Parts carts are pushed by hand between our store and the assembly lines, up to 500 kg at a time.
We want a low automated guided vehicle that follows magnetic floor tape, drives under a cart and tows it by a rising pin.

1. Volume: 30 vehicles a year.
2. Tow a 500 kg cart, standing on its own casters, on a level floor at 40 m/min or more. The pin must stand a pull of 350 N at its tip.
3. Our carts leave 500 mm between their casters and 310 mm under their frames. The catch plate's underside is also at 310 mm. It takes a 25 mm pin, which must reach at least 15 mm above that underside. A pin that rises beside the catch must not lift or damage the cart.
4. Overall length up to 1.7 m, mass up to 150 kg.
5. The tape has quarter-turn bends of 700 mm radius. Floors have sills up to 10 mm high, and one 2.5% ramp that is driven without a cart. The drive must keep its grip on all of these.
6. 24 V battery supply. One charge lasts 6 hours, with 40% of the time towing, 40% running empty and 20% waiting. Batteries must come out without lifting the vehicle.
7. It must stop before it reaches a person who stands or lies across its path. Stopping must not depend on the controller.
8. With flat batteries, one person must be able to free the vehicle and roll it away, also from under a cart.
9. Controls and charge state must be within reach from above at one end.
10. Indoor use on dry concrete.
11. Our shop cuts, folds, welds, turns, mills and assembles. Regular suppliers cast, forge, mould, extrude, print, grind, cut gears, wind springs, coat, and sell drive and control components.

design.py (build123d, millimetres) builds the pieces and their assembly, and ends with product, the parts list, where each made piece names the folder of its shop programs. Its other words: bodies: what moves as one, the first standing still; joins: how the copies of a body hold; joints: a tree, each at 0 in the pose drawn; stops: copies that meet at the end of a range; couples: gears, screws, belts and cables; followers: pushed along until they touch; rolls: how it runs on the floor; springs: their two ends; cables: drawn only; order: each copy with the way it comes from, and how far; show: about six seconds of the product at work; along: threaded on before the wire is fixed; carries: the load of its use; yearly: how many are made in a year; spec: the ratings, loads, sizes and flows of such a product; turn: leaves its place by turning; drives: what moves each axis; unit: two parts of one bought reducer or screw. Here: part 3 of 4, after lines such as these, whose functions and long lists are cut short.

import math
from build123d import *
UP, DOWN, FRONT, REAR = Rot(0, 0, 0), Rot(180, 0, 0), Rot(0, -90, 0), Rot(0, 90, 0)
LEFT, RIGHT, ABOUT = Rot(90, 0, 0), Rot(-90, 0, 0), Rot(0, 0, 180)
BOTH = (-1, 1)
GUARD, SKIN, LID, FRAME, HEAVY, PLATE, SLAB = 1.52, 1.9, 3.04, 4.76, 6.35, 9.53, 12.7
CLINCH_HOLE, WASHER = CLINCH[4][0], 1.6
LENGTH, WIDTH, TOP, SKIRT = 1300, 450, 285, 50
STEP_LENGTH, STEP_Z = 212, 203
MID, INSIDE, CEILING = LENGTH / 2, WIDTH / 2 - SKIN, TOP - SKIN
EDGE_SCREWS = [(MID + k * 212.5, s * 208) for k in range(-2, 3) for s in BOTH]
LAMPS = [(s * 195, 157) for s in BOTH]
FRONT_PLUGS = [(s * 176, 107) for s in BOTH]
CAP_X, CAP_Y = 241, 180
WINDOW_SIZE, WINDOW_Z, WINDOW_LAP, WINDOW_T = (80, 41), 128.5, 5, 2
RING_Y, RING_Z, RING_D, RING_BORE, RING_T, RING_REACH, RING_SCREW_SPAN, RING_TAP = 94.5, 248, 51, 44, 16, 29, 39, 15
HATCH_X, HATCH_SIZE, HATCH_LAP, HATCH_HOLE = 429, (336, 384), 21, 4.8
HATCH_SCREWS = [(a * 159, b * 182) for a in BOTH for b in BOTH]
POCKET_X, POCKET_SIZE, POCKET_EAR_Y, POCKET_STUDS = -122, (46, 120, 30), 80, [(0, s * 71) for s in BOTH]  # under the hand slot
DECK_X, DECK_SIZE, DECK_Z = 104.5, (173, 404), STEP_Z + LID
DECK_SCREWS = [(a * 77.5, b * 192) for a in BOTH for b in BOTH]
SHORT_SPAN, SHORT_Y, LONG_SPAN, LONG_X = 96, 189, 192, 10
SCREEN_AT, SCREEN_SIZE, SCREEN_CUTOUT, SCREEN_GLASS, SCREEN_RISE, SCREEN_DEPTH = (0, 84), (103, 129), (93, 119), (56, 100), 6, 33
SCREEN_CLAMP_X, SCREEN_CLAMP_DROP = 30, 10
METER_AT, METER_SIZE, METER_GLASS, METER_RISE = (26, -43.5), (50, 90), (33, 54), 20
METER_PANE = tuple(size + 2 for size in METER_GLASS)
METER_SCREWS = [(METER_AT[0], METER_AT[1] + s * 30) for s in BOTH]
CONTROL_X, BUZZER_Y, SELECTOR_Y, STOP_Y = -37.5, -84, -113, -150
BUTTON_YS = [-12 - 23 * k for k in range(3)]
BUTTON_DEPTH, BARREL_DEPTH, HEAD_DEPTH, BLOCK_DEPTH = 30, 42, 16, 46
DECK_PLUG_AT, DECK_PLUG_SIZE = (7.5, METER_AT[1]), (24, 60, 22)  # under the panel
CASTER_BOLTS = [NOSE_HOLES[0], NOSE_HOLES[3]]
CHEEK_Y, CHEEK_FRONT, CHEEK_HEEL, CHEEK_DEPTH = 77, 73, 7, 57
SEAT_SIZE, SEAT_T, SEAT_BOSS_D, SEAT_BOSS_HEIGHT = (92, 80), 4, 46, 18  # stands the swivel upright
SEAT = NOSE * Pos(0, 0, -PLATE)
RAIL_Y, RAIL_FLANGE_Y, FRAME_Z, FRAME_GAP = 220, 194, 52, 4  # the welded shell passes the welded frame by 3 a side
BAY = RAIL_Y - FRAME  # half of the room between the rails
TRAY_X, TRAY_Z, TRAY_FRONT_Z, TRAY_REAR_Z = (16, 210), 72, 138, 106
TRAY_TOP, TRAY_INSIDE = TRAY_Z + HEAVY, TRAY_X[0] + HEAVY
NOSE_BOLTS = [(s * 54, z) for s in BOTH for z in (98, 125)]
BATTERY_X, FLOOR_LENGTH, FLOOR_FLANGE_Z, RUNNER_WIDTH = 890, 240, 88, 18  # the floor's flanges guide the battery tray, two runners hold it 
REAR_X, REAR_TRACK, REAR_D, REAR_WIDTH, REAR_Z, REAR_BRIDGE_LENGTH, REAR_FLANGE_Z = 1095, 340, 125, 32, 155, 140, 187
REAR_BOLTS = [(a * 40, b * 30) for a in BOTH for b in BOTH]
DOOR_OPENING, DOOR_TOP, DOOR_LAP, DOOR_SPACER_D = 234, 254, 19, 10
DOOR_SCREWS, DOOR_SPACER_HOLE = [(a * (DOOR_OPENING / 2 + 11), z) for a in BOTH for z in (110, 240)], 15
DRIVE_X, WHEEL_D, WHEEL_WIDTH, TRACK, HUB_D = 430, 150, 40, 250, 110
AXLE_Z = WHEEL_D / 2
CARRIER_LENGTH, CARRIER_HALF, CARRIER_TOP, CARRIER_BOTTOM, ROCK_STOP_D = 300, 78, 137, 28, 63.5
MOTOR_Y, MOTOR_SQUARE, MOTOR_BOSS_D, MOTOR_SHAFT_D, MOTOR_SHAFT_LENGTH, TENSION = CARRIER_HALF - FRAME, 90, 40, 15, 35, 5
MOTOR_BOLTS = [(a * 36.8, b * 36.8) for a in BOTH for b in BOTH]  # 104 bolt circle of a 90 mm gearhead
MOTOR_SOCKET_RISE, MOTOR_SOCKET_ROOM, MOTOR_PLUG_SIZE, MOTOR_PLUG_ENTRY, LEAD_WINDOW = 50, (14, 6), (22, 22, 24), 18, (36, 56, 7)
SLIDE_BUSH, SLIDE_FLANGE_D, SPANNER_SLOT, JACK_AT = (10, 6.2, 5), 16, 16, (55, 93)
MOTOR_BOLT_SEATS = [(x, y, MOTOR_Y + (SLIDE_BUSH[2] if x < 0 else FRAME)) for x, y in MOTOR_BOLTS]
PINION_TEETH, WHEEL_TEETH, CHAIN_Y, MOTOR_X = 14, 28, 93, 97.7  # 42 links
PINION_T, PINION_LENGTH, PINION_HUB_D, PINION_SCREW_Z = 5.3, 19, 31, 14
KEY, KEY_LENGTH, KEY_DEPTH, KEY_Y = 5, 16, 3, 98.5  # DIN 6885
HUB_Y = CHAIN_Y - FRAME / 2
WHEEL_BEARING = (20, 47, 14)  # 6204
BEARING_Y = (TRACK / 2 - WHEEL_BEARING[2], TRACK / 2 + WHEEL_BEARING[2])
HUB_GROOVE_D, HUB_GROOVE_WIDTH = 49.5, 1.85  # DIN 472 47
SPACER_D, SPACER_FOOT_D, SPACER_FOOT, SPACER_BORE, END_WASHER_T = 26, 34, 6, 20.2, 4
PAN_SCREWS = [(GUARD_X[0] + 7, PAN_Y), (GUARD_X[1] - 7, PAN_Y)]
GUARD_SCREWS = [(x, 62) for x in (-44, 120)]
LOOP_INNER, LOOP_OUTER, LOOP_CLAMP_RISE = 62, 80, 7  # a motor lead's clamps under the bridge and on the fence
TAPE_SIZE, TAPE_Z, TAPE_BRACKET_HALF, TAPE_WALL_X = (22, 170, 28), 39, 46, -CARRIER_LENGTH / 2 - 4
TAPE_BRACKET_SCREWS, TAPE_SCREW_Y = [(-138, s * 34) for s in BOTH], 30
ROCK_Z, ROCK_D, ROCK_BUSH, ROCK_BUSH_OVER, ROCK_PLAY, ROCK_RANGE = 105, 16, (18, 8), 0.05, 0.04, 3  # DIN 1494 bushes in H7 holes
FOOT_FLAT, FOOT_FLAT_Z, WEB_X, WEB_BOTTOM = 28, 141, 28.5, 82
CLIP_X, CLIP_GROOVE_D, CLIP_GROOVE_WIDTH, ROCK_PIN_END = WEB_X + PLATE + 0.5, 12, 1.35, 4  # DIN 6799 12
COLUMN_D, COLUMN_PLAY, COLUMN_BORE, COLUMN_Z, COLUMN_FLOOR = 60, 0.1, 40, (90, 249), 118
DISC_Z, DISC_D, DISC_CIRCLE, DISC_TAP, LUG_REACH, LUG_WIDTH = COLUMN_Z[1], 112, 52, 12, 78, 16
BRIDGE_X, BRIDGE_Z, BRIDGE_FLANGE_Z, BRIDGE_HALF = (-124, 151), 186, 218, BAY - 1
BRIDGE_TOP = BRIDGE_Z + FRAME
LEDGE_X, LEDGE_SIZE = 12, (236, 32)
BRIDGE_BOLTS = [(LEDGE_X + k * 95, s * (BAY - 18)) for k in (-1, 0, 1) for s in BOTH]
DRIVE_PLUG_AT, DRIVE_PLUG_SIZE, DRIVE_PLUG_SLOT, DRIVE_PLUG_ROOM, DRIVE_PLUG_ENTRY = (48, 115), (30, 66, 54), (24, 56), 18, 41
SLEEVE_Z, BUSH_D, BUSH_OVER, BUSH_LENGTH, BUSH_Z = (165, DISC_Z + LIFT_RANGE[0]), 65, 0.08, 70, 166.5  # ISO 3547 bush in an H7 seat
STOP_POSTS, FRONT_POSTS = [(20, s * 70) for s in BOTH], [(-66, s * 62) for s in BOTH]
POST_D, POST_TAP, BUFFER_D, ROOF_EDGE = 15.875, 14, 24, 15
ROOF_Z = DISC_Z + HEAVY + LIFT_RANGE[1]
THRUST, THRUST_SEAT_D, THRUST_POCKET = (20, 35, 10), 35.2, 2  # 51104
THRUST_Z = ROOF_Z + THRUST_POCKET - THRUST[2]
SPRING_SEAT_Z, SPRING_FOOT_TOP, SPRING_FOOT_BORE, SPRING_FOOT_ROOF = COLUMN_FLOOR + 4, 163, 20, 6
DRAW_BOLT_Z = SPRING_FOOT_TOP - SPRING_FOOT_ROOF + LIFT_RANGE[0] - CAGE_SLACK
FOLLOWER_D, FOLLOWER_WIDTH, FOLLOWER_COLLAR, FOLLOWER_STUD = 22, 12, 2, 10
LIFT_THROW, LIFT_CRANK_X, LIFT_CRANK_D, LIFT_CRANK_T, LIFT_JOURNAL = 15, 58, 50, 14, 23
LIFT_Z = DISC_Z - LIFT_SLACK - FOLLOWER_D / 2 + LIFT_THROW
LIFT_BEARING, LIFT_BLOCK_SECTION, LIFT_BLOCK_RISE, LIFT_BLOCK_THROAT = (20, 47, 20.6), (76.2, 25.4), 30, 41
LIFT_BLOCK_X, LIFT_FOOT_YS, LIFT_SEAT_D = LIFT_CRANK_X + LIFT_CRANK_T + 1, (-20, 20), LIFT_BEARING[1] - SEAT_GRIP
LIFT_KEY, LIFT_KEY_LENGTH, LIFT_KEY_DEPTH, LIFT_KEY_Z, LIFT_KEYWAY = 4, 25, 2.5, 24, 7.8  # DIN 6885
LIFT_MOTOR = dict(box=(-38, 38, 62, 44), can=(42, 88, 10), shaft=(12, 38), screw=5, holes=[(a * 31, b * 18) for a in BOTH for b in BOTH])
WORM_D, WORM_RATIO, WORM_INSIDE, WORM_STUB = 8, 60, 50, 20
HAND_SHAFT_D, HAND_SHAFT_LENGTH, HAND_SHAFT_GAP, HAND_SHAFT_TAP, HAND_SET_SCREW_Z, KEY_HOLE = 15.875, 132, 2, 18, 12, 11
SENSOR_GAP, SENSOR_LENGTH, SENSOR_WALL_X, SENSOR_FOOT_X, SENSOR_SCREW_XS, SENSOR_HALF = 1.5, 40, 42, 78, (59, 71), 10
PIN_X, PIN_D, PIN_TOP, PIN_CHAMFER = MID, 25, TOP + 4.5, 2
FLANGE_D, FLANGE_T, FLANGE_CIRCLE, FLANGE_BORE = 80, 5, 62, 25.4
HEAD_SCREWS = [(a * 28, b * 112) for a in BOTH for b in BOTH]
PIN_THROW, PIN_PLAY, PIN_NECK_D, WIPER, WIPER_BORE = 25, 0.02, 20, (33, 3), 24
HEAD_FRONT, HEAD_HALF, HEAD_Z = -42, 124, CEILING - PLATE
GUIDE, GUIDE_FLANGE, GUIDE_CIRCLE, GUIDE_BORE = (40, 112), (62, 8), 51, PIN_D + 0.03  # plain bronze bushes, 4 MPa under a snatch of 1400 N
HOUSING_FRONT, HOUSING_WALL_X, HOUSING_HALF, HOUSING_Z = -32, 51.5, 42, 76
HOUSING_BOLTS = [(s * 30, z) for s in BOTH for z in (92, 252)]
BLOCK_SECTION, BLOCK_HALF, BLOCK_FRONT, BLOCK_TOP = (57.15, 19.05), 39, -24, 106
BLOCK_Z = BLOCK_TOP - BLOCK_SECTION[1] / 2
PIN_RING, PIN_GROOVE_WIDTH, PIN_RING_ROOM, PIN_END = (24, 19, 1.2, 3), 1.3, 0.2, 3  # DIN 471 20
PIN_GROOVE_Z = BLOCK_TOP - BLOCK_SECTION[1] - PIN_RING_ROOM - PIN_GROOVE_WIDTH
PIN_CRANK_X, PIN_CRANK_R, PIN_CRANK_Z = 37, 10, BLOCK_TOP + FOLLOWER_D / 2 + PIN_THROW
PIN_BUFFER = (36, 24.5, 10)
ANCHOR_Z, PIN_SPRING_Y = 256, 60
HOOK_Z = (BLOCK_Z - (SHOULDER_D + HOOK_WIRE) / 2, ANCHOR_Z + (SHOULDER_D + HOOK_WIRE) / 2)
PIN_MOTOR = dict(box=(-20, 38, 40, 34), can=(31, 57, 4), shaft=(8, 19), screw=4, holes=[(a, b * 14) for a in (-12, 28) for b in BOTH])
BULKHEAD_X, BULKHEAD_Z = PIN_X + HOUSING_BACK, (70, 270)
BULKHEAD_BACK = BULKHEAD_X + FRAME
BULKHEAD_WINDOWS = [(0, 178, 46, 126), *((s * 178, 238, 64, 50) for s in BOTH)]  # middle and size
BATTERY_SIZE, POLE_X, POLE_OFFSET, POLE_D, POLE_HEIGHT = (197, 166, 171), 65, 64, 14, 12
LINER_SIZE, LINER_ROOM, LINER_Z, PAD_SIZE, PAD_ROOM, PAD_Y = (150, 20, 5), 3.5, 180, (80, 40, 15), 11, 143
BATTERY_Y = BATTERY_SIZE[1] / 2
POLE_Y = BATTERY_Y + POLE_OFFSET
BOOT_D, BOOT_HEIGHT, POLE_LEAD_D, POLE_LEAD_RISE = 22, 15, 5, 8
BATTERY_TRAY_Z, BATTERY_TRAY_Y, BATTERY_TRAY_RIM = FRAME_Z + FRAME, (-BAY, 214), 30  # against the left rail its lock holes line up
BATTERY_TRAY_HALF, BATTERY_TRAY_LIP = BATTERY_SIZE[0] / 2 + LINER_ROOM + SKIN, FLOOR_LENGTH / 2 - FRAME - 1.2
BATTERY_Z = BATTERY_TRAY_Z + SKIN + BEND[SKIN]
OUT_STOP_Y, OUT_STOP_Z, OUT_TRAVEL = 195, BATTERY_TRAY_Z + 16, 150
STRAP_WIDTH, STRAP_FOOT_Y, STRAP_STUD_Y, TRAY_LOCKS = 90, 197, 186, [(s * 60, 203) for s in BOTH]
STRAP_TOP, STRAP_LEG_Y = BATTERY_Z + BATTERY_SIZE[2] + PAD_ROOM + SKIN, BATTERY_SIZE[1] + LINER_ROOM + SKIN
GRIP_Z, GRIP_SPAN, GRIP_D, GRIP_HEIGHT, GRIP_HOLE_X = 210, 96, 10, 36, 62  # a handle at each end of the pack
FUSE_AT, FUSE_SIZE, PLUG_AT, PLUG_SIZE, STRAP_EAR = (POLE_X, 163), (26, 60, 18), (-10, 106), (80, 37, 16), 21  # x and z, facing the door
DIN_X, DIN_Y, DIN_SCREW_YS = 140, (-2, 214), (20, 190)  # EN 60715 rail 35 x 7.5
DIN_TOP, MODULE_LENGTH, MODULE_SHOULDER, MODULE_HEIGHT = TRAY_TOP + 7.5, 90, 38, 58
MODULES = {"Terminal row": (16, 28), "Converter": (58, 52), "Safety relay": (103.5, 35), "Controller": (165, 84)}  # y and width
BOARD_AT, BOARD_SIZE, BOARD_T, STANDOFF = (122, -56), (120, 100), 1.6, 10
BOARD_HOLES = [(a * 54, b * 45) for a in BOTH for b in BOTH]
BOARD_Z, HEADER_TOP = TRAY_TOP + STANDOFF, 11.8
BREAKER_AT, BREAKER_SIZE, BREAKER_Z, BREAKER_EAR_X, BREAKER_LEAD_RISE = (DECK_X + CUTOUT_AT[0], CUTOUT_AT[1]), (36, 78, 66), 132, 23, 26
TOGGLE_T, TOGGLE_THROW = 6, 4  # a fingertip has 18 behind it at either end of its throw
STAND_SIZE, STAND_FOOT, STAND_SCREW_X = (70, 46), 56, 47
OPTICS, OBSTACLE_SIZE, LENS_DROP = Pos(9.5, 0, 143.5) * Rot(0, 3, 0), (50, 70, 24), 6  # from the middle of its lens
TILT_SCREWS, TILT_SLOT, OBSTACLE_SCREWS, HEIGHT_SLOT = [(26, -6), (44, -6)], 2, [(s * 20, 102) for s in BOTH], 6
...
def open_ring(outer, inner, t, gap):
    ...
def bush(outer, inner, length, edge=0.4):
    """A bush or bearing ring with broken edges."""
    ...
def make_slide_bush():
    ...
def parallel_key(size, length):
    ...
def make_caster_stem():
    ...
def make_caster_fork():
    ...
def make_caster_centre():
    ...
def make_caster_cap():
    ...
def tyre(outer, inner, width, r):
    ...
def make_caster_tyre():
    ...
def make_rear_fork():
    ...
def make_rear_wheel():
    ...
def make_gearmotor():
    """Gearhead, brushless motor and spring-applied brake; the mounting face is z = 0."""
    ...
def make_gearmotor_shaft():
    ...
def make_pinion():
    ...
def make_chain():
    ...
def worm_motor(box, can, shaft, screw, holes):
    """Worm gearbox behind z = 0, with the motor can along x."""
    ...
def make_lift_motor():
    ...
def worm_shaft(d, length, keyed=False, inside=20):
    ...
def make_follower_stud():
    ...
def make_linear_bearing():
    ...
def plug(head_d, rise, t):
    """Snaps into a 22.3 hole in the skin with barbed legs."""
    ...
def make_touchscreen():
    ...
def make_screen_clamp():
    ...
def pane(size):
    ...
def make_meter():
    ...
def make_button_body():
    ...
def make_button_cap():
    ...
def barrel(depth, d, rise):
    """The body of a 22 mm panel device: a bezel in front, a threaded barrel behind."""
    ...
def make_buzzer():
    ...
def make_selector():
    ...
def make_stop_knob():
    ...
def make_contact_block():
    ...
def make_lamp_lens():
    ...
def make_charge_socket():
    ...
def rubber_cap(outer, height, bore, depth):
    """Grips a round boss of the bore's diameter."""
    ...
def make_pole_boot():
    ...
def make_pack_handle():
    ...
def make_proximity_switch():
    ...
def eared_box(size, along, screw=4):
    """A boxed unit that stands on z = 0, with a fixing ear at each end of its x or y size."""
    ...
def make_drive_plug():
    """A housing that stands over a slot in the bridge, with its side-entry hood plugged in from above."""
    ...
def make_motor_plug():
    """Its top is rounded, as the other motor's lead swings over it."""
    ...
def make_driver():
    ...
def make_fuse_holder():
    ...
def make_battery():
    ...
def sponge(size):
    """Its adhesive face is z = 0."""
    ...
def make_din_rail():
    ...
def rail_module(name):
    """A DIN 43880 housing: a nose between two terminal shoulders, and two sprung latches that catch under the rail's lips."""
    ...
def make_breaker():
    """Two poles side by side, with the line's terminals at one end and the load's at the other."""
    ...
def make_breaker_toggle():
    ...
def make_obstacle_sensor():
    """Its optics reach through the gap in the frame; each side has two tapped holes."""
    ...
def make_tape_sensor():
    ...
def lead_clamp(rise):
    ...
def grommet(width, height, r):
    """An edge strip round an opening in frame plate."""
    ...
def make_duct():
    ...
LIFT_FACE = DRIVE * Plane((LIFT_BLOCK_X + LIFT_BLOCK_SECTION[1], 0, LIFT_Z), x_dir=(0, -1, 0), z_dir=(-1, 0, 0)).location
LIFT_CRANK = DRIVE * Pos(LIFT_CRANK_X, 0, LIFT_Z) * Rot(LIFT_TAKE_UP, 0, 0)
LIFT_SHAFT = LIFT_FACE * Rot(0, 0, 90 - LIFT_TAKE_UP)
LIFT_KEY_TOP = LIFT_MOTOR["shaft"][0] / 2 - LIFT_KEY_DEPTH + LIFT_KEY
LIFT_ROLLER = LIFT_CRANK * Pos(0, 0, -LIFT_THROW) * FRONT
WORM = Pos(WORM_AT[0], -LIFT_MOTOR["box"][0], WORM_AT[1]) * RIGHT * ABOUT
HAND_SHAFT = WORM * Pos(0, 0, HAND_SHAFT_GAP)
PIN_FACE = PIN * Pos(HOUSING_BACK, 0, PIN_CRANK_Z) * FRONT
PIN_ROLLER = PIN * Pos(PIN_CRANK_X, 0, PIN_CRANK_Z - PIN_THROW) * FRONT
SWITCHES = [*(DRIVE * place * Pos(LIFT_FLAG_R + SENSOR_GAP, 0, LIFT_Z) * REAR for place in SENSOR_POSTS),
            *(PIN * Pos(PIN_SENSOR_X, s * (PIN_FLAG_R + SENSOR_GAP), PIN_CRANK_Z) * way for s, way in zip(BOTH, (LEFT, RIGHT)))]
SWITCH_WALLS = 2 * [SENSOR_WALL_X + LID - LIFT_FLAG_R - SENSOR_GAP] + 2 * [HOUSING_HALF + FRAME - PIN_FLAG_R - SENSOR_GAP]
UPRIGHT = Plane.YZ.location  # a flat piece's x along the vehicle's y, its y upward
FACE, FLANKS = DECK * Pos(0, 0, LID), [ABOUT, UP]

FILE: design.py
CABLE_CLAMPS = [*RAIL_CLAMPS, *(side * BRIDGE_CLAMP for side in SIDES), *(BATTERIES * place for place in FLOOR_CLAMPS)]
MOTOR_PLUGS, POCKET = [axle * Pos(MOTOR_X, 0, MOTOR_Y) * MOTOR_SOCKET for axle in AXLES], Pos(HATCH_X + POCKET_X, 0, TOP)
POLES = [BATTERIES * Pos(a * POLE_X, b * POLE_Y, BATTERY_Z + BATTERY_SIZE[2]) * way for b, ways in zip(BOTH, ((UP, UP), (ABOUT, UP))) for a, way in zip(BOTH, ways)]
LINERS = [*(flank * Pos(BATTERY_TRAY_HALF - SKIN, s * BATTERY_Y, BATTERY_TRAY_Z + BATTERY_TRAY_RIM / 2) * UPRIGHT for flank in FLANKS for s in BOTH),
          *(flank * Pos(0, STRAP_LEG_Y - SKIN, LINER_Z) * RIGHT for flank in FLANKS)]  # on the tray's walls and the strap's legs
FUSE, PLUG = (BATTERIES * Pos(x, STRAP_LEG_Y, z) * RIGHT for x, z in (FUSE_AT, PLUG_AT))

if __name__ == "__main__":
    cheek, ledge, web, ring, short_handle = make_nose_cheek(), make_bridge_ledge(), make_carrier_web(), make_ring_bracket(), make_short_handle()
    hub, sprocket, spacer, end_washer, guard = make_hub(), make_wheel_sprocket(), make_axle_spacer(), make_end_washer(), make_chain_guard()
    pan, door_spacer, cable_clamp = make_chain_pan(), tube(DOOR_SPACER_D, 4.3, WIDTH / 2 - RAIL_Y), lead_clamp(CLAMP_RISE)
    post, pin_spring, buffer = make_post(), make_pin_spring(), tube(BUFFER_D, POST_D, ROOF_Z - BRIDGE_TOP)
    motor, motor_shaft, pinion, chain, key = make_gearmotor(), make_gearmotor_shaft(), make_pinion(), make_chain(), parallel_key(KEY, KEY_LENGTH)
    drive_tyre, rear_fork, rear_wheel, caster_cap = tyre(WHEEL_D, HUB_D, WHEEL_WIDTH, 3), make_rear_fork(), make_rear_wheel(), make_caster_cap()
    inner_ring, outer_ring = bush(28.6, WHEEL_BEARING[0], WHEEL_BEARING[2]), bush(WHEEL_BEARING[1], 28.7, WHEEL_BEARING[2])
    hub_ring, e_clip, rock_bush = open_ring(HUB_GROOVE_D, 42, 1.75, 8), open_ring(23, CLIP_GROOVE_D, 1.3, 10.5), bush(ROCK_BUSH[0] + ROCK_BUSH_OVER, ROCK_D, ROCK_BUSH[1], 0.3)
    follower_stud, follower_ring, shoulder_screw = make_follower_stud(), tube(FOLLOWER_D, 12.04, FOLLOWER_WIDTH), make_shoulder_screw()
    switch, switch_nut, clinch, stud, standoff, m5_nut = make_proximity_switch(), nut(8, 4), clinch_nut(4), m5_stud(12), make_standoff(), nut(5, 4.7)
    button_body, button_cap, button_nut, ring_nut, contact_block = make_button_body(), make_button_cap(), tube(20, 16, 4), tube(27, 22, 6), make_contact_block()
    lamp_body, lamp_lens, raised_cap, flat_plug, screen_clamp = barrel(BARREL_DEPTH, 30, 2), make_lamp_lens(), plug(26, 7, 2), plug(26, 1, 1), make_screen_clamp()
    m6_clinch, m6_nut, m8_lock_nut, bulkhead_grommet = clinch_nut(6), nut(6, 5.2), make_lock_nut(), grommet(*BULKHEAD_WINDOWS[1][2:], 5)
    carrier_grommet, fence, sensor_bracket, drive_plug, slide_bush = grommet(*LEAD_WINDOW), make_lead_fence(), make_sensor_bracket(), make_drive_plug(), make_slide_bush()
    runner, pack_handle, pole_boot, h6x25, m6_thin_nut, s4x16 = make_battery_runner(), make_pack_handle(), make_pole_boot(), hex_bolt(6, 25), nut(6, 3), sunk_screw(4, 16)
    motor_plug, loop_clamp, battery_pad, liner, long_stud, weld_stud = make_motor_plug(), lead_clamp(LOOP_CLAMP_RISE), sponge(PAD_SIZE), sponge(LINER_SIZE), m5_stud(18), m5_stud(10)
    battery, driver, duct, m6_washer = make_battery(), make_driver(), make_duct(), tube(12, 6.4, WASHER)
    b3x6, b3x10, b4x6, b4x8, b4x10, b4x12 = (button_screw(*s) for s in ((3, 6), (3, 10), (4, 6), (4, 8), (4, 10), (4, 12)))
    b5x8, b5x10, b5x16, b6x10, b8x16 = (button_screw(*s) for s in ((5, 8), (5, 10), (5, 16), (6, 10), (8, 16)))
    c4x8, c4x16, c5x12, c5x16, c5x35 = (cap_screw(*s) for s in ((4, 8), (4, 16), (5, 12), (5, 16), (5, 35)))
    c6x12, c6x16, c8x16, c8x20 = (cap_screw(*s) for s in ((6, 12), (6, 16), (8, 16), (8, 20)))
    s4x8, s4x12, s8x20, h6x16, h8x20, g5x8 = sunk_screw(4, 8), sunk_screw(4, 12), sunk_screw(8, 20), hex_bolt(6, 16), hex_bolt(8, 20), set_screw(5, 8)
    clamps = [DECK * Pos(*SCREEN_AT) * flank * Pos(a * SCREEN_CLAMP_X, (SCREEN_CUTOUT[1] - 1) / 2, -SCREEN_CLAMP_DROP) * RIGHT for flank in FLANKS for a in BOTH]
    rings = [Pos(STEP_LENGTH - RING_REACH, s * RING_Y + RING_T / 2, RING_Z) * LEFT for s in BOTH]

    assembly = Compound(children=[
        Pos() * make_left_rail(),  # Left rail-1
        Pos() * make_right_rail(),  # Right rail-1
        Pos() * make_front_tray(),  # Front tray-1
        *[DRIVE * Pos(LEDGE_X, 0, BRIDGE_TOP) * flank * Pos(0, BAY) * ledge for flank in FLANKS],  # Bridge ledge
        Pos(BULKHEAD_X, 0, 0) * UPRIGHT * make_bulkhead(),  # Bulkhead-1
        BATTERIES * make_battery_floor(),  # Battery floor-1
        *[BATTERIES * flank * Pos(FLOOR_LENGTH / 2, 0, FLOOR_FLANGE_Z) * runner for flank in FLANKS],  # Battery runner
        Pos(REAR_X, 0, 0) * make_rear_bridge(),  # Rear bridge-1
        *[Pos(REAR_X, s * REAR_TRACK / 2, 0) * rear_fork for s in BOTH],  # Rear fork
        *[Pos(REAR_X, s * REAR_TRACK / 2, REAR_D / 2) * LEFT * rear_wheel for s in BOTH],  # Rear wheel
        *[Pos(REAR_X + x, s * REAR_TRACK / 2 + y, REAR_Z - 4) * DOWN * c8x20 for s in BOTH for x, y in REAR_BOLTS],  # Rear caster bolt
        *[Pos(REAR_X + x, s * REAR_TRACK / 2 + y, REAR_Z + FRAME) * m8_lock_nut for s in BOTH for x, y in REAR_BOLTS],  # Rear caster nut

        SEAT * make_nose_plate(),  # Nose plate-1
        *[Pos(0, y, 0) * LEFT * cheek for y in (PLATE - CHEEK_Y, CHEEK_Y)],  # Nose cheek
        Pos(TRAY_X[0] - PLATE, 0, 0) * UPRIGHT * make_nose_back(),  # Nose back-1
        *[Pos(TRAY_INSIDE, y, z) * REAR * c8x16 for y, z in NOSE_BOLTS],  # Nose bolt
        SEAT * make_caster_seat(),  # Caster seat-1
        *[SEAT * Pos(x, y, -SEAT_T) * DOWN * h8x20 for x, y in CASTER_BOLTS],  # Caster bolt
        CASTER * make_caster_stem(),  # Caster stem-1
        CASTER * make_caster_fork(),  # Caster fork-1
        CASTER_AXLE * make_caster_centre(),  # Caster centre-1
        CASTER_AXLE * make_caster_tyre(),  # Caster tyre-1
        *[CASTER_AXLE * way * caster_cap for way in (UP, DOWN)],  # Caster cap

        DRIVE * make_carrier(),  # Carrier-1
        *[side * Pos(WEB_X, 0, 0) * UPRIGHT * web for side in SIDES],  # Carrier web
        AXLES[1] * make_axle(),  # Axle-1
        *[axle * Pos(0, 0, CARRIER_HALF) * spacer for axle in AXLES],  # Axle spacer
        *[axle * Pos(0, 0, HUB_Y) * hub for axle in AXLES],  # Hub
        *[axle * Pos(0, 0, TRACK / 2) * drive_tyre for axle in AXLES],  # Drive tyre
        *[axle * Pos(0, 0, HUB_Y) * sprocket for axle in AXLES],  # Wheel sprocket
        *[axle * Pos(x, y, HUB_Y) * DOWN * c5x12 for axle in AXLES for x, y in SPROCKET_SCREWS],  # Sprocket screw
        *[axle * Pos(0, 0, y) * inner_ring for axle in AXLES for y in (BEARING_Y[0], TRACK / 2)],  # Wheel bearing inner
        *[axle * Pos(0, 0, y) * outer_ring for axle in AXLES for y in (BEARING_Y[0], TRACK / 2)],  # Wheel bearing outer
        *[axle * Pos(0, 0, BEARING_Y[1]) * hub_ring for axle in AXLES],  # Hub retaining ring
        *[axle * Pos(0, 0, BEARING_Y[1]) * end_washer for axle in AXLES],  # End washer
        *[axle * Pos(0, 0, BEARING_Y[1] + END_WASHER_T) * h8x20 for axle in AXLES],  # Axle bolt
        *[axle * Pos(MOTOR_X, 0, MOTOR_Y) * motor for axle in AXLES],  # Drive motor
        *[axle * Pos(MOTOR_X, 0, MOTOR_Y) * motor_shaft for axle in AXLES],  # Drive motor shaft
        *[place * motor_plug for place in MOTOR_PLUGS],  # Motor plug
        *[place * Pos(x, y, EAR_T) * b4x10 for place in MOTOR_PLUGS for x, y in MOTOR_PLUG_SCREWS],  # Motor plug screw
        *[axle * Pos(MOTOR_X + x, y, MOTOR_Y) * slide_bush for axle in AXLES for x, y in MOTOR_BOLTS if x < 0],  # Slide bush
        *[axle * Pos(MOTOR_X + x, y, seat) * m6_washer for axle in AXLES for x, y, seat in MOTOR_BOLT_SEATS if x > 0],  # Motor washer
        *[axle * Pos(MOTOR_X + x, y, seat + WASHER) * h6x16 for axle in AXLES for x, y, seat in MOTOR_BOLT_SEATS],  # Motor bolt
        *[side * Pos(MOTOR_X - MOTOR_SQUARE / 2 - HEXAGON[6][1], *JACK_AT) * REAR * h6x25 for side in SIDES],  # Jack bolt
        *[side * Pos(WEB_X + PLATE, *JACK_AT) * REAR * m6_thin_nut for side in SIDES],  # Jack nut
        *[axle * Pos(MOTOR_X + MOTOR_SHAFT_D / 2 - KEY_DEPTH, 0, KEY_Y) * key for axle in AXLES],  # Pinion key
        *[axle * Pos(MOTOR_X, 0, CHAIN_Y - PINION_T / 2) * pinion for axle in AXLES],  # Pinion
        *[axle * Pos(MOTOR_X, -PINION_HUB_D / 2, CHAIN_Y - PINION_T / 2 + PINION_SCREW_Z) * LEFT * g5x8 for axle in AXLES],  # Pinion set screw
        *[axle * Pos(0, 0, CHAIN_Y) * chain for axle in AXLES],  # Chain
        *[side * guard for side in SIDES],  # Chain guard
        *[side * fence for side in SIDES],  # Lead fence
        *[side * LOOP_CLAMP * loop_clamp for side in SIDES],  # Loop clamp
        *[side * Pos(*LOOP_SCREW, CARRIER_TOP) * DOWN * clinch for side in SIDES],  # Loop clamp nut
        *[side * LOOP_CLAMP * Pos(0, -CLAMP_SCREW, 2) * b4x8 for side in SIDES],  # Loop clamp screw
        *[side * Pos(x, y, CARRIER_TOP + GUARD) * b4x6 for side in SIDES for x, y in GUARD_SCREWS],  # Guard screw
        *[side * pan for side in SIDES],  # Chain pan
        *[side * Pos(x, y, CARRIER_TOP + GUARD) * clinch for side in SIDES for x, y in PAN_SCREWS],  # Pan nut
        *[side * Pos(x, y, CARRIER_TOP - GUARD) * DOWN * b4x6 for side in SIDES for x, y in PAN_SCREWS],  # Pan screw
        DRIVE * make_tape_bracket(),  # Tape bracket-1
        *[DRIVE * Pos(x, y, CARRIER_TOP + SKIN) * b4x6 for x, y in TAPE_BRACKET_SCREWS],  # Tape bracket screw
        DRIVE * Pos(TAPE_WALL_X, 0, TAPE_Z) * make_tape_sensor(),  # Tape sensor-1
        *[DRIVE * Pos(TAPE_WALL_X + SKIN, s * TAPE_SCREW_Y, TAPE_Z) * REAR * b4x8 for s in BOTH],  # Tape sensor screw
        DRIVE * Pos(0, 0, ROCK_Z) * REAR * make_rocking_pin(),  # Rocking pin-1
        *[side * Pos(CLIP_X, 0, ROCK_Z) * REAR * ABOUT * e_clip for side in SIDES],  # Rocking pin clip
        *[side * Pos(WEB_X + PLATE, 0, ROCK_Z) * FRONT * rock_bush for side in SIDES],  # Rocking bush
        DRIVE * Pos(0, 0, ROCK_Z - (ROCK_D - ROCK_PLAY) / 2 - 6) * DOWN * set_screw(6, 6),  # Rocking pin set screw-1

        DRIVE * make_column(),  # Column-1
        DRIVE * Pos(0, 0, DISC_Z) * make_lift_disc(),  # Lift disc-1
        *[DRIVE * Pos(x, y, DISC_Z + HEAVY) * s4x16 for x, y in DISC_SCREWS],  # Disc screw
        DRIVE * make_drive_bridge(),  # Drive bridge-1
        *[DRIVE * Pos(x, y, BRIDGE_Z) * DOWN * c8x16 for x, y in BRIDGE_BOLTS],  # Bridge bolt
        DRIVE * make_sleeve(),  # Sleeve-1
        DRIVE * Pos(0, 0, BUSH_Z) * bush(BUSH_D + BUSH_OVER, COLUMN_D, BUSH_LENGTH),  # Column bush-1
        *[DRIVE * Pos(x, y, BRIDGE_Z) * DOWN * c6x12 for x, y in SLEEVE_SCREWS],  # Sleeve screw
        DRIVE * Pos(0, 0, SPRING_SEAT_Z) * make_main_spring(),  # Main spring-1
        DRIVE * Pos(0, 0, THRUST_Z) * make_spring_cap(),  # Spring cap-1
        DRIVE * make_spring_foot(),  # Spring foot-1
        DRIVE * Pos(0, 0, DRAW_BOLT_Z) * DOWN * hex_bolt(8, 110),  # Draw bolt-1
        DRIVE * Pos(0, 0, THRUST_Z) * bush(THRUST[1] - 0.4, THRUST[0], 7),  # Thrust shaft washer-1
        DRIVE * Pos(0, 0, THRUST_Z + 7) * bush(THRUST[1], THRUST[0] + 1, THRUST[2] - 7),  # Thrust housing washer-1
        *[DRIVE * Pos(x, y, BRIDGE_TOP) * post for x, y in STOP_POSTS + FRONT_POSTS],  # Post
        *[DRIVE * Pos(x, y, BRIDGE_Z) * DOWN * b8x16 for x, y in STOP_POSTS + FRONT_POSTS],  # Post foot screw
        *[DRIVE * Pos(x, y, BRIDGE_TOP) * buffer for x, y in STOP_POSTS],  # Swivel buffer
        DRIVE * Pos(0, 0, ROOF_Z) * make_top_plate(),  # Top plate-1
        *[DRIVE * Pos(x, y, ROOF_Z + PLATE) * s8x20 for x, y in STOP_POSTS + FRONT_POSTS],  # Post screw
        LIFT_FACE * make_lift_block(),  # Lift block-1
        *[DRIVE * Pos(LIFT_BLOCK_X + LIFT_BLOCK_SECTION[1] / 2, y, BRIDGE_Z) * DOWN * b8x16 for y in LIFT_FOOT_YS],  # Lift block screw
        DRIVE * Pos(LIFT_BLOCK_X, 0, LIFT_Z) * REAR * bush(27, LIFT_BEARING[0], LIFT_BEARING[2]),  # Lift bearing inner-1
        DRIVE * Pos(LIFT_BLOCK_X, 0, LIFT_Z) * REAR * bush(LIFT_BEARING[1], 27.1, LIFT_BEARING[2]),  # Lift bearing outer-1
        LIFT_FACE * make_lift_motor(),  # Lift motor-1
        LIFT_SHAFT * worm_shaft(*LIFT_MOTOR["shaft"], keyed=True),  # Lift motor shaft-1
        WORM * worm_shaft(WORM_D, WORM_STUB, inside=WORM_INSIDE),  # Lift worm-1
        HAND_SHAFT * make_hand_shaft(),  # Hand shaft-1

        HAND_SHAFT * Pos(0, WORM_D / 2 - 1 + 5, HAND_SET_SCREW_Z) * RIGHT * set_screw(5, 5),  # Hand shaft set screw-1
        HAND_SHAFT * Pos(0, 0, HAND_SHAFT_LENGTH) * c8x16,  # Hand shaft screw-1
        LIFT_SHAFT * Pos(LIFT_KEY_TOP - LIFT_KEY, 0, LIFT_KEY_Z) * parallel_key(LIFT_KEY, LIFT_KEY_LENGTH),  # Lift key-1
        *[LIFT_FACE * Pos(x, y, LIFT_BLOCK_SECTION[1]) * c5x35 for x, y in LIFT_MOTOR["holes"]],  # Lift motor screw
        LIFT_CRANK * REAR * ABOUT * make_lift_crank(),  # Lift crank-1
        LIFT_CRANK * Pos(LIFT_CRANK_T / 2, 0, LIFT_KEY_TOP + 16) * set_screw(6, 16),  # Lift crank set screw-1
        LIFT_CRANK * Pos(LIFT_CRANK_T / 2, LIFT_CRANK_D / 2, 0) * RIGHT * hex_bolt(6, 10),  # Lift flag-1
        *[place * follower_stud for place in (LIFT_ROLLER, PIN_ROLLER)],  # Roller stud
        *[place * Pos(0, 0, FOLLOWER_COLLAR) * follower_ring for place in (LIFT_ROLLER, PIN_ROLLER)],  # Roller
        *[DRIVE * place * sensor_bracket for place in SENSOR_POSTS],  # Sensor bracket
        *[DRIVE * place * Pos(x, 0, BRIDGE_TOP + LID) * c4x8 for place in SENSOR_POSTS for x in SENSOR_SCREW_XS],  # Sensor bracket screw
        *[place * switch for place in SWITCHES],  # Limit switch
        *[place * Pos(0, 0, wall) * switch_nut for place, wall in zip(SWITCHES, SWITCH_WALLS)],  # Limit switch nut

        PIN * make_pin_housing(),  # Pin housing-1
        PIN * Pos(0, 0, HEAD_Z) * make_pin_head(),  # Pin head-1
        *[Pos(BULKHEAD_BACK, y, z) * REAR * c6x16 for y, z in HOUSING_BOLTS],  # Housing bolt
        *[PIN * Pos(HOUSING_WALL_X, y, z) * FRONT * m6_clinch for y, z in HOUSING_BOLTS],  # Housing nut
        PIN * Pos(0, 0, HEAD_Z) * make_linear_bearing(),  # Linear bearing-1
        *[PIN * Pos(x, y, HEAD_Z - GUIDE_FLANGE[1]) * DOWN * c5x16 for x, y in GUIDE_SCREWS],  # Linear bearing screw
        PIN * make_tow_pin(),  # Tow pin-1
        PIN * Pos(0, 0, BLOCK_TOP) * tube(*PIN_BUFFER),  # Pin buffer-1
        PIN * Pos(0, 0, BLOCK_Z) * make_pin_block(),  # Pin block-1
        PIN * Pos(0, 0, PIN_GROOVE_Z) * open_ring(*PIN_RING),  # Pin retaining ring-1
        PIN * Pos(-(PIN_NECK_D - PIN_PLAY) / 2 - 12, 0, BLOCK_Z) * FRONT * set_screw(6, 12),  # Pin set screw-1
        *[PIN * flank * Pos(0, BLOCK_HALF, BLOCK_Z) * RIGHT * shoulder_screw for flank in FLANKS],  # Guide screw
        *[PIN * flank * Pos(0, HOUSING_HALF + FRAME, ANCHOR_Z) * RIGHT * shoulder_screw for flank in FLANKS],  # Spring anchor
        *[PIN * flank * Pos(0, HOUSING_HALF, ANCHOR_Z) * LEFT * m6_nut for flank in FLANKS],  # Anchor nut
        *[PIN * Pos(0, s * PIN_SPRING_Y, HOOK_Z[0]) * pin_spring for s in BOTH],  # Pin spring
        PIN_FACE * worm_motor(**PIN_MOTOR),  # Pin motor-1
        PIN_FACE * Rot(0, 0, -90) * worm_shaft(*PIN_MOTOR["shaft"]),  # Pin motor shaft-1
        *[PIN_FACE * Pos(x, y, FRAME) * s4x12 for x, y in PIN_MOTOR["holes"]],  # Pin motor screw
        PIN * Pos(PIN_CRANK_X, 0, PIN_CRANK_Z) * REAR * make_pin_crank(),  # Pin crank-1
        PIN * Pos(PIN_CRANK_X + SLAB / 2, 0, PIN_CRANK_Z + PIN_MOTOR["shaft"][0] / 2 - 1 + 8) * g5x8,  # Pin crank set screw-1
        PIN * Pos(0, 0, CEILING) * tube(WIPER[0], WIPER_BORE, SKIN + WIPER[1]),  # Pin wiper-1
        PIN * Pos(0, 0, TOP) * make_pin_flange(),  # Pin flange-1
        *[PIN * Pos(x, y, TOP + FLANGE_T) * b5x16 for x, y in FLANGE_SCREWS],  # Flange screw

        Pos() * make_shell_skin(),  # Shell skin-1
        Pos(0, -INSIDE, 0) * LEFT * make_left_side(),  # Left side-1
        Pos(0, WIDTH / 2, 0) * LEFT * make_right_side(),  # Right side-1
        *[Pos(x, y, TOP) * b4x8 for x, y in EDGE_SCREWS + [(PIN_X + x, y) for x, y in HEAD_SCREWS]],  # Shell screw
        Pos(HATCH_X, 0, TOP) * make_hatch(),  # Hatch-1
        POCKET * make_hand_pocket(),  # Hand pocket-1
        *[POCKET * Pos(x, y) * DOWN * weld_stud for x, y in POCKET_STUDS],  # Pocket stud
        *[POCKET * Pos(x, y, -GUARD) * DOWN * m5_nut for x, y in POCKET_STUDS],  # Pocket nut
        *[Pos(HATCH_X + x, y, CEILING) * DOWN * clinch for x, y in HATCH_SCREWS],  # Hatch nut
        *[Pos(HATCH_X + x, y, TOP + LID) * s4x8 for x, y in HATCH_SCREWS],  # Hatch screw
        Pos(BATTERY_X, WIDTH / 2 + SKIN, 0) * LEFT * make_battery_door(),  # Battery door-1
        *[Pos(BATTERY_X + x, RAIL_Y, z) * RIGHT * door_spacer for x, z in DOOR_SCREWS],  # Door spacer
        *[Pos(BATTERY_X + x, WIDTH / 2 + SKIN, z) * RIGHT * b4x12 for x, z in DOOR_SCREWS],  # Door screw
        *[place * ring for place in rings],  # Ring bracket
        *[place * Pos(RING_REACH + SKIN, s * RING_SCREW_SPAN / 2, RING_T / 2) * REAR * b6x10 for place in rings for s in BOTH],  # Ring screw
        Pos(SKIN, 0, WINDOW_Z) * UPRIGHT * make_window(),  # Window-1
        *[Pos(CAP_X, s * CAP_Y, TOP) * raised_cap for s in BOTH],  # Raised cap
        *[place * flat_plug for place in (Pos(CAP_X, 0, TOP), *(Pos(0, y, z) * FRONT for y, z in FRONT_PLUGS))],  # Blanking plug
        *[Pos(0, y, z) * FRONT * lamp_body for y, z in LAMPS],  # Lamp
        *[Pos(0, y, z) * FRONT * lamp_lens for y, z in LAMPS],  # Lamp lens
        *[Pos(SKIN, y, z) * REAR * ring_nut for y, z in LAMPS],  # Lamp nut
        Pos(LONG_X, 0, STEP_Z) * Rot(0, 0, 90) * make_long_handle(),  # Long handle-1
        *[Pos(LONG_X, s * LONG_SPAN / 2, STEP_Z - SKIN) * DOWN * b5x8 for s in BOTH],  # Long handle screw

        DECK * make_control_panel(),  # Control panel-1
        REAR_DECK * make_rear_panel(),  # Rear panel-1
        *[deck * Pos(x, y, -SKIN) * DOWN * clinch for deck in (DECK, REAR_DECK) for x, y in DECK_SCREWS],  # Panel nut
        *[deck * Pos(x, y, LID) * s4x8 for deck in (DECK, REAR_DECK) for x, y in DECK_SCREWS],  # Panel screw
        *[deck * Pos(0, s * SHORT_Y, LID) * short_handle for deck in (DECK, REAR_DECK) for s in BOTH],  # Short handle
        *[deck * Pos(a * SHORT_SPAN / 2, s * SHORT_Y) * DOWN * b5x10 for deck in (DECK, REAR_DECK) for s in BOTH for a in BOTH],  # Short handle screw
        FACE * Pos(*SCREEN_AT) * make_touchscreen(),  # Touchscreen-1
        FACE * Pos(*SCREEN_AT, SCREEN_RISE - 1.5) * pane(SCREEN_GLASS),  # Touchscreen glass-1
        *[place * screen_clamp for place in clamps],  # Screen clamp
        *[place * Pos(0, 0, 6) * c4x16 for place in clamps],  # Screen clamp screw
        FACE * Pos(*METER_AT) * make_meter(),  # Battery meter-1
        FACE * Pos(*METER_AT, METER_RISE - 1.5) * pane(METER_PANE),  # Meter glass-1
        *[DECK * Pos(x, y) * DOWN * b3x10 for x, y in METER_SCREWS],  # Meter screw
        *[FACE * Pos(CONTROL_X, y) * button_body for y in BUTTON_YS],  # Button
        *[FACE * Pos(CONTROL_X, y, 2) * button_cap for y in BUTTON_YS[:2]],  # Green cap
        FACE * Pos(CONTROL_X, BUTTON_YS[2], 2) * button_cap,  # Red cap-1
        *[DECK * Pos(CONTROL_X, y) * DOWN * button_nut for y in BUTTON_YS],  # Button nut
        FACE * Pos(CONTROL_X, BUZZER_Y) * make_buzzer(),  # Buzzer-1
        FACE * Pos(CONTROL_X, SELECTOR_Y) * make_selector(),  # Selector-1
        FACE * Pos(CONTROL_X, STOP_Y) * barrel(HEAD_DEPTH, 29, 14),  # Stop button-1
        FACE * Pos(CONTROL_X, STOP_Y) * make_stop_knob(),  # Stop knob-1
        *[DECK * Pos(CONTROL_X, y) * DOWN * contact_block for y in (SELECTOR_Y, STOP_Y)],  # Contact block
        REAR_DECK * Pos(0, 0, LID) * make_charge_socket(),  # Charge socket-1
        REAR_DECK * Pos(0, 0, LID) * rubber_cap(SOCKET_D + 5, SOCKET_RISE + 3, SOCKET_D, SOCKET_RISE),  # Socket cap-1
        DECK * Pos(*DECK_PLUG_AT) * DOWN * eared_box(DECK_PLUG_SIZE, 1, 5),  # Deck plug-1
        *[FACE * Pos(x, y) * DOWN * stud for x, y in DECK_PLUG_STUDS],  # Deck stud
        *[DECK * Pos(x, y, -EAR_T) * DOWN * m5_nut for x, y in DECK_PLUG_STUDS],  # Deck nut
        *[place * DOWN * ring_nut for place in (DECK * Pos(CONTROL_X, BUZZER_Y), REAR_DECK)],  # Ring nut

        BATTERIES * Pos(0, 0, BATTERY_TRAY_Z) * make_battery_tray(),  # Battery tray-1
        BATTERIES * Pos(0, 0, BATTERY_TRAY_Z + SKIN) * make_battery_mat(),  # Battery mat-1
        *[BATTERIES * Pos(x, y, BATTERY_TRAY_Z + SKIN) * c4x8 for x, y in TRAY_LOCKS],  # Tray lock screw
        *[BATTERIES * flank * Pos(0, BATTERY_Y, BATTERY_Z) * battery for flank in FLANKS],  # Battery
        BATTERIES * make_battery_strap(),  # Battery strap-1
        *[BATTERIES * Pos(0, s * PAD_Y, STRAP_TOP - SKIN) * battery_pad for s in BOTH],  # Battery pad
        *[BATTERIES * place * liner for place in LINERS],  # Battery liner
        *[BATTERIES * Pos(0, s * STRAP_STUD_Y, BATTERY_TRAY_Z) * long_stud for s in BOTH],  # Tray stud
        *[BATTERIES * Pos(0, s * STRAP_STUD_Y, BATTERY_TRAY_Z + 2 * SKIN) * m5_nut for s in BOTH],  # Tray nut
        BATTERIES * OUT_STUD * stud,  # Out-stop stud-1
        BATTERIES * Pos(-FLOOR_LENGTH / 2, OUT_STOP_Y, OUT_STOP_Z) * FRONT * make_thumb_screw(),  # Out-stop screw-1
        *[BATTERIES * place * Pos(0, 0, -SKIN) * stud for place in STRAP_STUDS],  # Strap stud
        *[BATTERIES * place * Pos(0, 0, EAR_T) * m5_nut for place in STRAP_STUDS],  # Strap nut
        *[BATTERIES * flank * Pos(0, STRAP_LEG_Y, GRIP_Z) * RIGHT * pack_handle for flank in FLANKS],  # Pack handle
        *[place * pole_boot for place in POLES],  # Pole boot
        FUSE * make_fuse_holder(),  # Fuse holder-1
        PLUG * eared_box(PLUG_SIZE, 1, 5),  # Battery plug-1

        Pos(DIN_X, 0, TRAY_TOP) * make_din_rail(),  # Equipment rail-1
        *[Pos(DIN_X, y, TRAY_TOP + 1) * b4x6 for y in DIN_SCREW_YS],  # Rail screw
        Pos(DIN_X, MODULES["Terminal row"][0], DIN_TOP) * rail_module("Terminal row"),  # Terminal row-1
        Pos(DIN_X, MODULES["Converter"][0], DIN_TOP) * rail_module("Converter"),  # Converter-1
        Pos(DIN_X, MODULES["Safety relay"][0], DIN_TOP) * rail_module("Safety relay"),  # Safety relay-1
        Pos(DIN_X, MODULES["Controller"][0], DIN_TOP) * rail_module("Controller"),  # Controller-1
        Pos(*BOARD_AT, BOARD_Z) * make_output_board(),  # Output board-1
        *[Pos(*BOARD_AT) * Pos(x, y, TRAY_TOP) * standoff for x, y in BOARD_HOLES],  # Standoff
        *[Pos(*BOARD_AT) * Pos(x, y, BOARD_Z + BOARD_T) * b3x6 for x, y in BOARD_HOLES],  # Board screw
        Pos(*BREAKER_AT) * make_breaker_stand(),  # Breaker stand-1
        *[Pos(*BREAKER_AT) * Pos(s * STAND_SCREW_X, 0, TRAY_TOP + SKIN) * b4x6 for s in BOTH],  # Stand screw
        *[Pos(*BREAKER_AT) * Pos(s * BREAKER_EAR_X, 0, BREAKER_Z - SKIN) * DOWN * clinch for s in BOTH],  # Stand nut
        Pos(*BREAKER_AT, BREAKER_Z) * make_breaker(),  # Main breaker-1
        Pos(*BREAKER_AT) * Pos(0, TOGGLE_THROW, BREAKER_Z + BREAKER_SIZE[2]) * make_breaker_toggle(),  # Breaker toggle-1
        *[Pos(*BREAKER_AT) * Pos(s * BREAKER_EAR_X, 0, BREAKER_Z + EAR_T) * b4x10 for s in BOTH],  # Breaker screw
        Pos() * make_obstacle_bracket(),  # Obstacle bracket-1
        OPTICS * make_obstacle_sensor(),  # Obstacle sensor-1
        *[OPTICS * Pos(x, s * (OBSTACLE_SIZE[1] / 2 + SKIN), z) * way * c4x8 for s, way in zip(BOTH, (LEFT, RIGHT)) for x, z in TILT_SCREWS],  # Tilt screw
        *[Pos(TRAY_INSIDE + SKIN, y, z) * REAR * c4x8 for y, z in OBSTACLE_SCREWS],  # Obstacle sensor screw
        Pos(*READERS["Tag reader"][0], TRAY_Z) * DOWN * eared_box(READERS["Tag reader"][1], 0),  # Tag reader-1
        Pos(*READERS["Marker sensor"][0], TRAY_Z) * DOWN * eared_box(READERS["Marker sensor"][1], 0),  # Marker sensor-1
        *[Pos(x, y, TRAY_Z - EAR_T) * DOWN * c4x8 for x, y in READER_SCREWS],  # Reader screw
        *[Pos(BULKHEAD_BACK, s * DRIVER_Y, DRIVER_Z) * REAR * driver for s in BOTH],  # Motor driver
        Pos(BULKHEAD_BACK, *CONTACTOR_AT) * REAR * eared_box(CONTACTOR_SIZE, 1),  # Contactor-1
        Pos(BULKHEAD_BACK, *FUSE_BLOCK_AT) * REAR * eared_box(FUSE_BLOCK_SIZE, 1),  # Fuse block-1
        *[Pos(BULKHEAD_BACK + EAR_T, y, z) * REAR * c4x8 for y, z in DRIVER_SCREWS + CONTACTOR_SCREWS + FUSE_BLOCK_SCREWS],  # Bulkhead screw
        *[Pos(x, 0, DUCT_Z) * flank * Pos(0, BAY) * duct for flank in FLANKS for x in DUCT_XS],  # Cable duct
        *[place * cable_clamp for place in CABLE_CLAMPS],  # Cable clamp
        *[place * Pos(0, -CLAMP_SCREW, 2) * b4x6 for place in CABLE_CLAMPS],  # Cable clamp screw
        *[side * Pos(MOTOR_X, 0, CARRIER_TOP - FRAME) * carrier_grommet for side in SIDES],  # Carrier grommet
        *[side * Pos(*DRIVE_PLUG_AT, BRIDGE_TOP) * drive_plug for side in SIDES],  # Drive plug
        *[DRIVE * Pos(x, y, BRIDGE_TOP + EAR_T) * c4x8 for x, y in DRIVE_PLUG_SCREWS],  # Drive plug screw
        *[Pos(BULKHEAD_X, y, z) * UPRIGHT * bulkhead_grommet for y, z, *_ in BULKHEAD_WINDOWS[1:]],  # Bulkhead grommet
    ])


# ---- Wiring

def mark(on, point, way):
    return [on, [round(v, 2) for v in point], [round(v, 4) for v in way]]


def laid(d, *corners, on="frame"):
    """Points and directions of a lead that runs straight between its corners and bends at 3.3 diameters."""
    points = [Vector(*p) for p in corners]
    ways = [(b - a).normalized() for a, b in zip(points, points[1:])]
    marks = [(points[0], ways[0])]
    for corner, a, b in zip(points[1:], ways, ways[1:]):
        back = 3.3 * d * math.tan(math.radians(a.get_angle(b)) / 2)
        marks += [(corner - a * back, a), (corner + b * back, b)]
    marks.append((points[-1], ways[-1]))
    marks = [m for m, after in zip(marks, marks[1:]) if (after[0] - m[0]).length > 1] + marks[-1:]
    return [mark(on, *m) for m in marks]


def lead(d, *corners, finish="black rubber"):
    return {"d": d, "finish": finish, "through": laid(d, *corners)}


def swivel_lead(side, d, shift, low, *tail, finish="black rubber"):
    """From a drive plug to the bridge's clamp, then three quarters round the column and down to the fence's clamp. shift: toward the inside of the loop."""
    r, fall = LOOP_R - shift, LOOP_TOP - low
    loop = []
    for on, angle in (("frame", 45), ("frame", 90), ("carrier", 180), ("carrier", 225)):
        place = side * Pos(*LOOP_CENTRE) * Rot(0, 0, -angle)
        loop.append(mark(on, spot(place, r, 0, LOOP_TOP - fall * angle / 270), -(Plane(place).y_dir + (0, 0, fall / (1.5 * math.pi * r))).normalized()))
    feed = laid(d, *(spot(side, x - shift, y, z) for x, y, z in LOOP_FEED))
    return {"d": d, "finish": finish, "through": feed + loop + laid(d, *(spot(side, *p) for p in ((LOOP_CENTRE[0], LOOP_OUTER - shift, low), *tail)), on="carrier")}


def drop(x, y, z):
    """The last two corners of a lead that comes down into a terminal on the equipment rail."""
    return (x, y, z), (x, y, DIN_TOP + MODULE_SHOULDER)


def onto_board(at, z):
    x, y = BOARD_AT[0] + at[0], BOARD_AT[1] + at[1]
    return (x, y, z), (x, y, BOARD_Z + HEADER_TOP)


def into_deck_plug(y, z):
    return (DECK_PLUG_X - 8, y, z), (DECK_PLUG_X - 8, y, STEP_Z - DECK_PLUG_SIZE[2])


def lane(x, low, y, z, end):
    """Rises behind the riser at x, and follows a lane in the cable ducts to x = end."""
    return (x, y, low), (x, y, z), (end, y, z)


def from_rear_row(start, x, y, z, end, row=DIN_X + 37):
    """From a terminal on the equipment rail, across behind the riser, into a lane."""
    return *drop(row, start, CROSS_Z)[::-1], *([(x, start, CROSS_Z)] if start != y else []), *lane(x, CROSS_Z, y, z, end)


FRONT_ROW, REAR_ROW, CROSS_Z, LANE_ZS = DIN_X - 37, DIN_X + 37, 178, (230, 239.5, 246, 255)
ROW_X, POLE_Z = DECK_X + CONTROL_X, BATTERY_Z + BATTERY_SIZE[2] + POLE_LEAD_RISE
BREAKER_LEAD_Z, BREAKER_LINE, BREAKER_LOAD = BREAKER_Z + BREAKER_LEAD_RISE, *(BREAKER_AT[1] + s * BREAKER_SIZE[1] / 2 for s in BOTH)
DECK_PLUG_X, SERVICE_Z = DECK_X + DECK_PLUG_AT[0], 161
DECK_PLUG_BACK = DECK_PLUG_X + DECK_PLUG_SIZE[0] / 2
DRIVER_X, DRIVER_TOP, DRIVER_INSIDE = BULKHEAD_BACK + 27, DRIVER_Z + DRIVER_SIZE[0] / 2, DRIVER_Y - DRIVER_SIZE[1] / 2

CONTACTOR_X, CONTACTOR_LEFT, CONTACTOR_RIGHT = BULKHEAD_BACK + 41, *(CONTACTOR_AT[0] + s * CONTACTOR_SIZE[1] / 2 for s in BOTH)
FUSES_LEFT, FUSES_BOTTOM, FUSES_TOP = FUSE_BLOCK_AT[0] - FUSE_BLOCK_SIZE[1] / 2, *(FUSE_BLOCK_AT[1] + s * FUSE_BLOCK_SIZE[0] / 2 for s in BOTH)
POLE_FRONT, POLE_REAR, POLE_INSIDE, PACK_LEAD_Y, MINUS_X = BATTERY_X - POLE_X, BATTERY_X + POLE_X, POLE_Y - POLE_D / 2, STRAP_LEG_Y + 13.5, BATTERY_X + 94
PLUG_FRONT, PLUG_REAR, PLUG_Y = *(BATTERY_X + PLUG_AT[0] + s * PLUG_SIZE[0] / 2 for s in BOTH), STRAP_LEG_Y + PLUG_SIZE[2] / 2
FLOOR_LEAD_X, CHARGE_X, SOCKET_X, SOCKET_Z = BATTERY_X - FLOOR_LENGTH / 2 - CLAMP_RISE, REAR_X - REAR_BRIDGE_LENGTH / 2 - 17, LENGTH - DECK_X, DECK_Z - SOCKET_DEPTH
HOOD_Y, HOOD_Z, HOOD_LANE = DRIVE_PLUG_AT[1] + DRIVE_PLUG_SIZE[1] / 2, BRIDGE_TOP + DRIVE_PLUG_ENTRY, 175
# Between its two clamps a motor lead is a clock spring of three quarters of a turn and 86 radius. The swivel winds and unwinds it by a quarter turn,
# and bends it to 60 at the least, 7.5 diameters. It is high-flex cable with a plug at each end, and is changed alone
LOOP_R, LOOP_TOP, LOOP_Z, MOTOR_LEAD_Z = LOOP_OUTER + 6, BRIDGE_Z - CLAMP_RISE, LOOP_CLAMP.position.Z + LOOP_CLAMP_RISE, AXLE_Z + MOTOR_SOCKET_RISE + MOTOR_PLUG_ENTRY
LOOP_CENTRE = (LOOP_INNER - LOOP_R, LOOP_OUTER - LOOP_R)
LOOP_FEED = [*((DRIVE_PLUG_AT[0], y, z) for y, z in ((134, BRIDGE_TOP + DRIVE_PLUG_ROOM), (134, BRIDGE_Z - 5), (62, BRIDGE_Z - 5))), *((LOOP_INNER, y, LOOP_TOP) for y in (25, LOOP_CENTRE[1]))]
TAPE_SHIFT, TAPE_LEAD_Z = 9, LOOP_Z + 3  # round the swivel the tape sensor's lead is tied to the left motor's
TAPE_LEAD = (TAPE_SIZE[0] / 2 - TAPE_WALL_X, LOOP_OUTER - TAPE_SHIFT)
LIFT_CAN, PIN_CAN = (spot(face, motor["box"][1] + motor["can"][1], motor["can"][2], -motor["box"][3] / 2) for face, motor in ((LIFT_FACE, LIFT_MOTOR), (PIN_FACE, PIN_MOTOR)))
RED, GREY, YELLOW = "red plastic", "grey plastic", "yellow plastic"

# Each lead is drawn as one sheath, which holds all its cores; only the four on the battery pack are single wires.
# Battery rail: two 12 V 40 Ah batteries in series, 24 V, through a 30 A fuse, the battery plug and the 32 A main breaker; 4 mm2.
#   The charge socket hangs on the contactor's input, so the breaker makes it dead. A plugged-in charger bridges its third pole,
#   and the controller then withholds the drivers' enable.
# Motor rail: 24 V, 11 A rated and 24 A peak, from the 50 A contactor to the fuse block; 4 mm2. From there, in 1.5 mm2,
#   15 A to each brushless driver (10 A peak), whose lead carries its motor's phases, Hall sensors and brake through a drive plug,
#   and 7.5 A to the output board (5 A fuse), whose relays K1 and K2 run the lift motor (2.5 A) and the pin motor (1 A).
# Control rail: regulated 24 V, 2.5 A, from the converter behind a 5 A fuse; 0.5 mm2. It stays on through every stop, and feeds the
#   controller, safety relay, touchscreen and sensors, and through J2 the board's relays K3 and K4, the buzzer and the lamps. It reaches no brake.
# Controller inputs: second green and red button, selector, four crank switches, the obstacle sensor's warning field, the safety
#   relay's status, the charger's third pole and the marker sensor; tape sensor, tag reader and touchscreen on RS-485.
# Controller outputs: speed and run of both drivers, the four relays of the output board, and the creep line.
# Creep: one line sets both drivers to their second limits, 0.3 m/s and 200 N of pull or braking, and the obstacle sensor to its short field of 0.45 m.
#   A tag before a cart, a bend or a downward slope raises it, and so does a difference of the wheels' speeds.
# Safety chain: each channel of the safety relay runs through a contact of the stop button and a fail-safe stop contact of the obstacle sensor.
#   The relay's first contact drops the contactor, and its second opens both drivers' enable: either stops the wheels and closes the brakes,
#   whatever the controller does. The first green button resets it through the contactor's mirror contact, so a welded contactor bars the restart.
# Obstacles: in the warning field, 2 m, the controller ramps to a stop, flashes, sounds, and drives on when it is clear. The stop field, 1.05 m,
#   opens the safety chain; towing at full speed, the brakes need 0.91 from the lens.
# Pushing: the brakes have no release but their drivers', from the motor rail. Instead the lift raises the drive wheels off the floor. The selector springs
#   back and is only an input: while it is held, at a standstill and with the pin down, the controller runs the lift, which the safety chain stops too.
#   Without power a key on the hand shaft does that, also under a cart, which then rolls away with the vehicle. The sprung pin is pressed down with 120 N.
LEADS = [
    # Battery pack: link, plus through the fuse, minus
    lead(POLE_LEAD_D, (POLE_FRONT, -POLE_INSIDE, POLE_Z), (POLE_FRONT, POLE_INSIDE, POLE_Z)),
    lead(POLE_LEAD_D, (POLE_REAR, POLE_INSIDE + POLE_D, POLE_Z), (POLE_REAR, PACK_LEAD_Y, POLE_Z), (POLE_REAR, PACK_LEAD_Y, FUSE_AT[1] + FUSE_SIZE[1] / 2), finish=RED),
    lead(POLE_LEAD_D, (POLE_REAR, PLUG_Y, FUSE_AT[1] - FUSE_SIZE[1] / 2), (POLE_REAR, PLUG_Y, PLUG_AT[1] + 8), (PLUG_REAR, PLUG_Y, PLUG_AT[1] + 8), finish=RED),
    lead(POLE_LEAD_D, (POLE_REAR, -POLE_INSIDE, POLE_Z), (POLE_REAR, -110, POLE_Z), (MINUS_X, -70, POLE_Z), (MINUS_X, PLUG_Y + 3, POLE_Z), (MINUS_X, PLUG_Y + 3, PLUG_AT[1] - 8), (PLUG_REAR, PLUG_Y + 3, PLUG_AT[1] - 8)),
    # Plug to main breaker, and on to the contactor. Unplugged, this lead's end is pushed into the bay ahead of the pack, clear of the tray's way
    lead(POWER_D, (PLUG_FRONT, PLUG_Y, PLUG_AT[1]), (FLOOR_LEAD_X, PLUG_Y, PLUG_AT[1]), (FLOOR_LEAD_X, 90, FLOOR_CLAMP_Z), *lane(FLOOR_LEAD_X, FLOOR_CLAMP_Z, -204, LANE_ZS[0], 268),
         (268, -204, 118), (205, -204, 118), (160, -204, BREAKER_LEAD_Z), (BREAKER_AT[0], -204, BREAKER_LEAD_Z), (BREAKER_AT[0], BREAKER_LINE, BREAKER_LEAD_Z)),
    lead(POWER_D, (BREAKER_AT[0], BREAKER_LOAD, BREAKER_LEAD_Z), (BREAKER_AT[0], -66, BREAKER_LEAD_Z), (190, -66, BREAKER_LEAD_Z),
         *lane(280, BREAKER_LEAD_Z, -195, LANE_ZS[0], CONTACTOR_X), (CONTACTOR_X, CONTACTOR_LEFT, LANE_ZS[0])),
    # Charge socket and its third pole, under the rear bridge and between the wheels, with 200 of slack for lifting the rear panel
    lead(POWER_D, (CONTACTOR_X, CONTACTOR_LEFT, LANE_ZS[1]), *((x, CLAMP_RISE - BAY, CLAMP_Z) for x in (CONTACTOR_X, CHARGE_X)), (CHARGE_X, -150, 135), (CHARGE_X, 56, 135),
         (SOCKET_X + 3, 56, 135), (SOCKET_X + 3, 0, 135), (SOCKET_X + 3, 0, SOCKET_Z)),
    lead(4, *from_rear_row(145, 246, -204.5, LANE_ZS[1], 735), (775, -209, 232), (CHARGE_X + 8, -209, 232), (CHARGE_X + 8, -150, 127), (CHARGE_X + 8, 48, 127),
         (SOCKET_X - 5, 48, 127), (SOCKET_X - 5, 0, 127), (SOCKET_X - 5, 0, SOCKET_Z), finish=GREY),
    # Motor rail: contactor to fuse block, and on to the drivers and the output board
    lead(POWER_D, (CONTACTOR_X, CONTACTOR_RIGHT, 222), (CONTACTOR_X, 15, 222), (DRIVER_X, 42, 222), (DRIVER_X, FUSES_LEFT, 222), finish=RED),
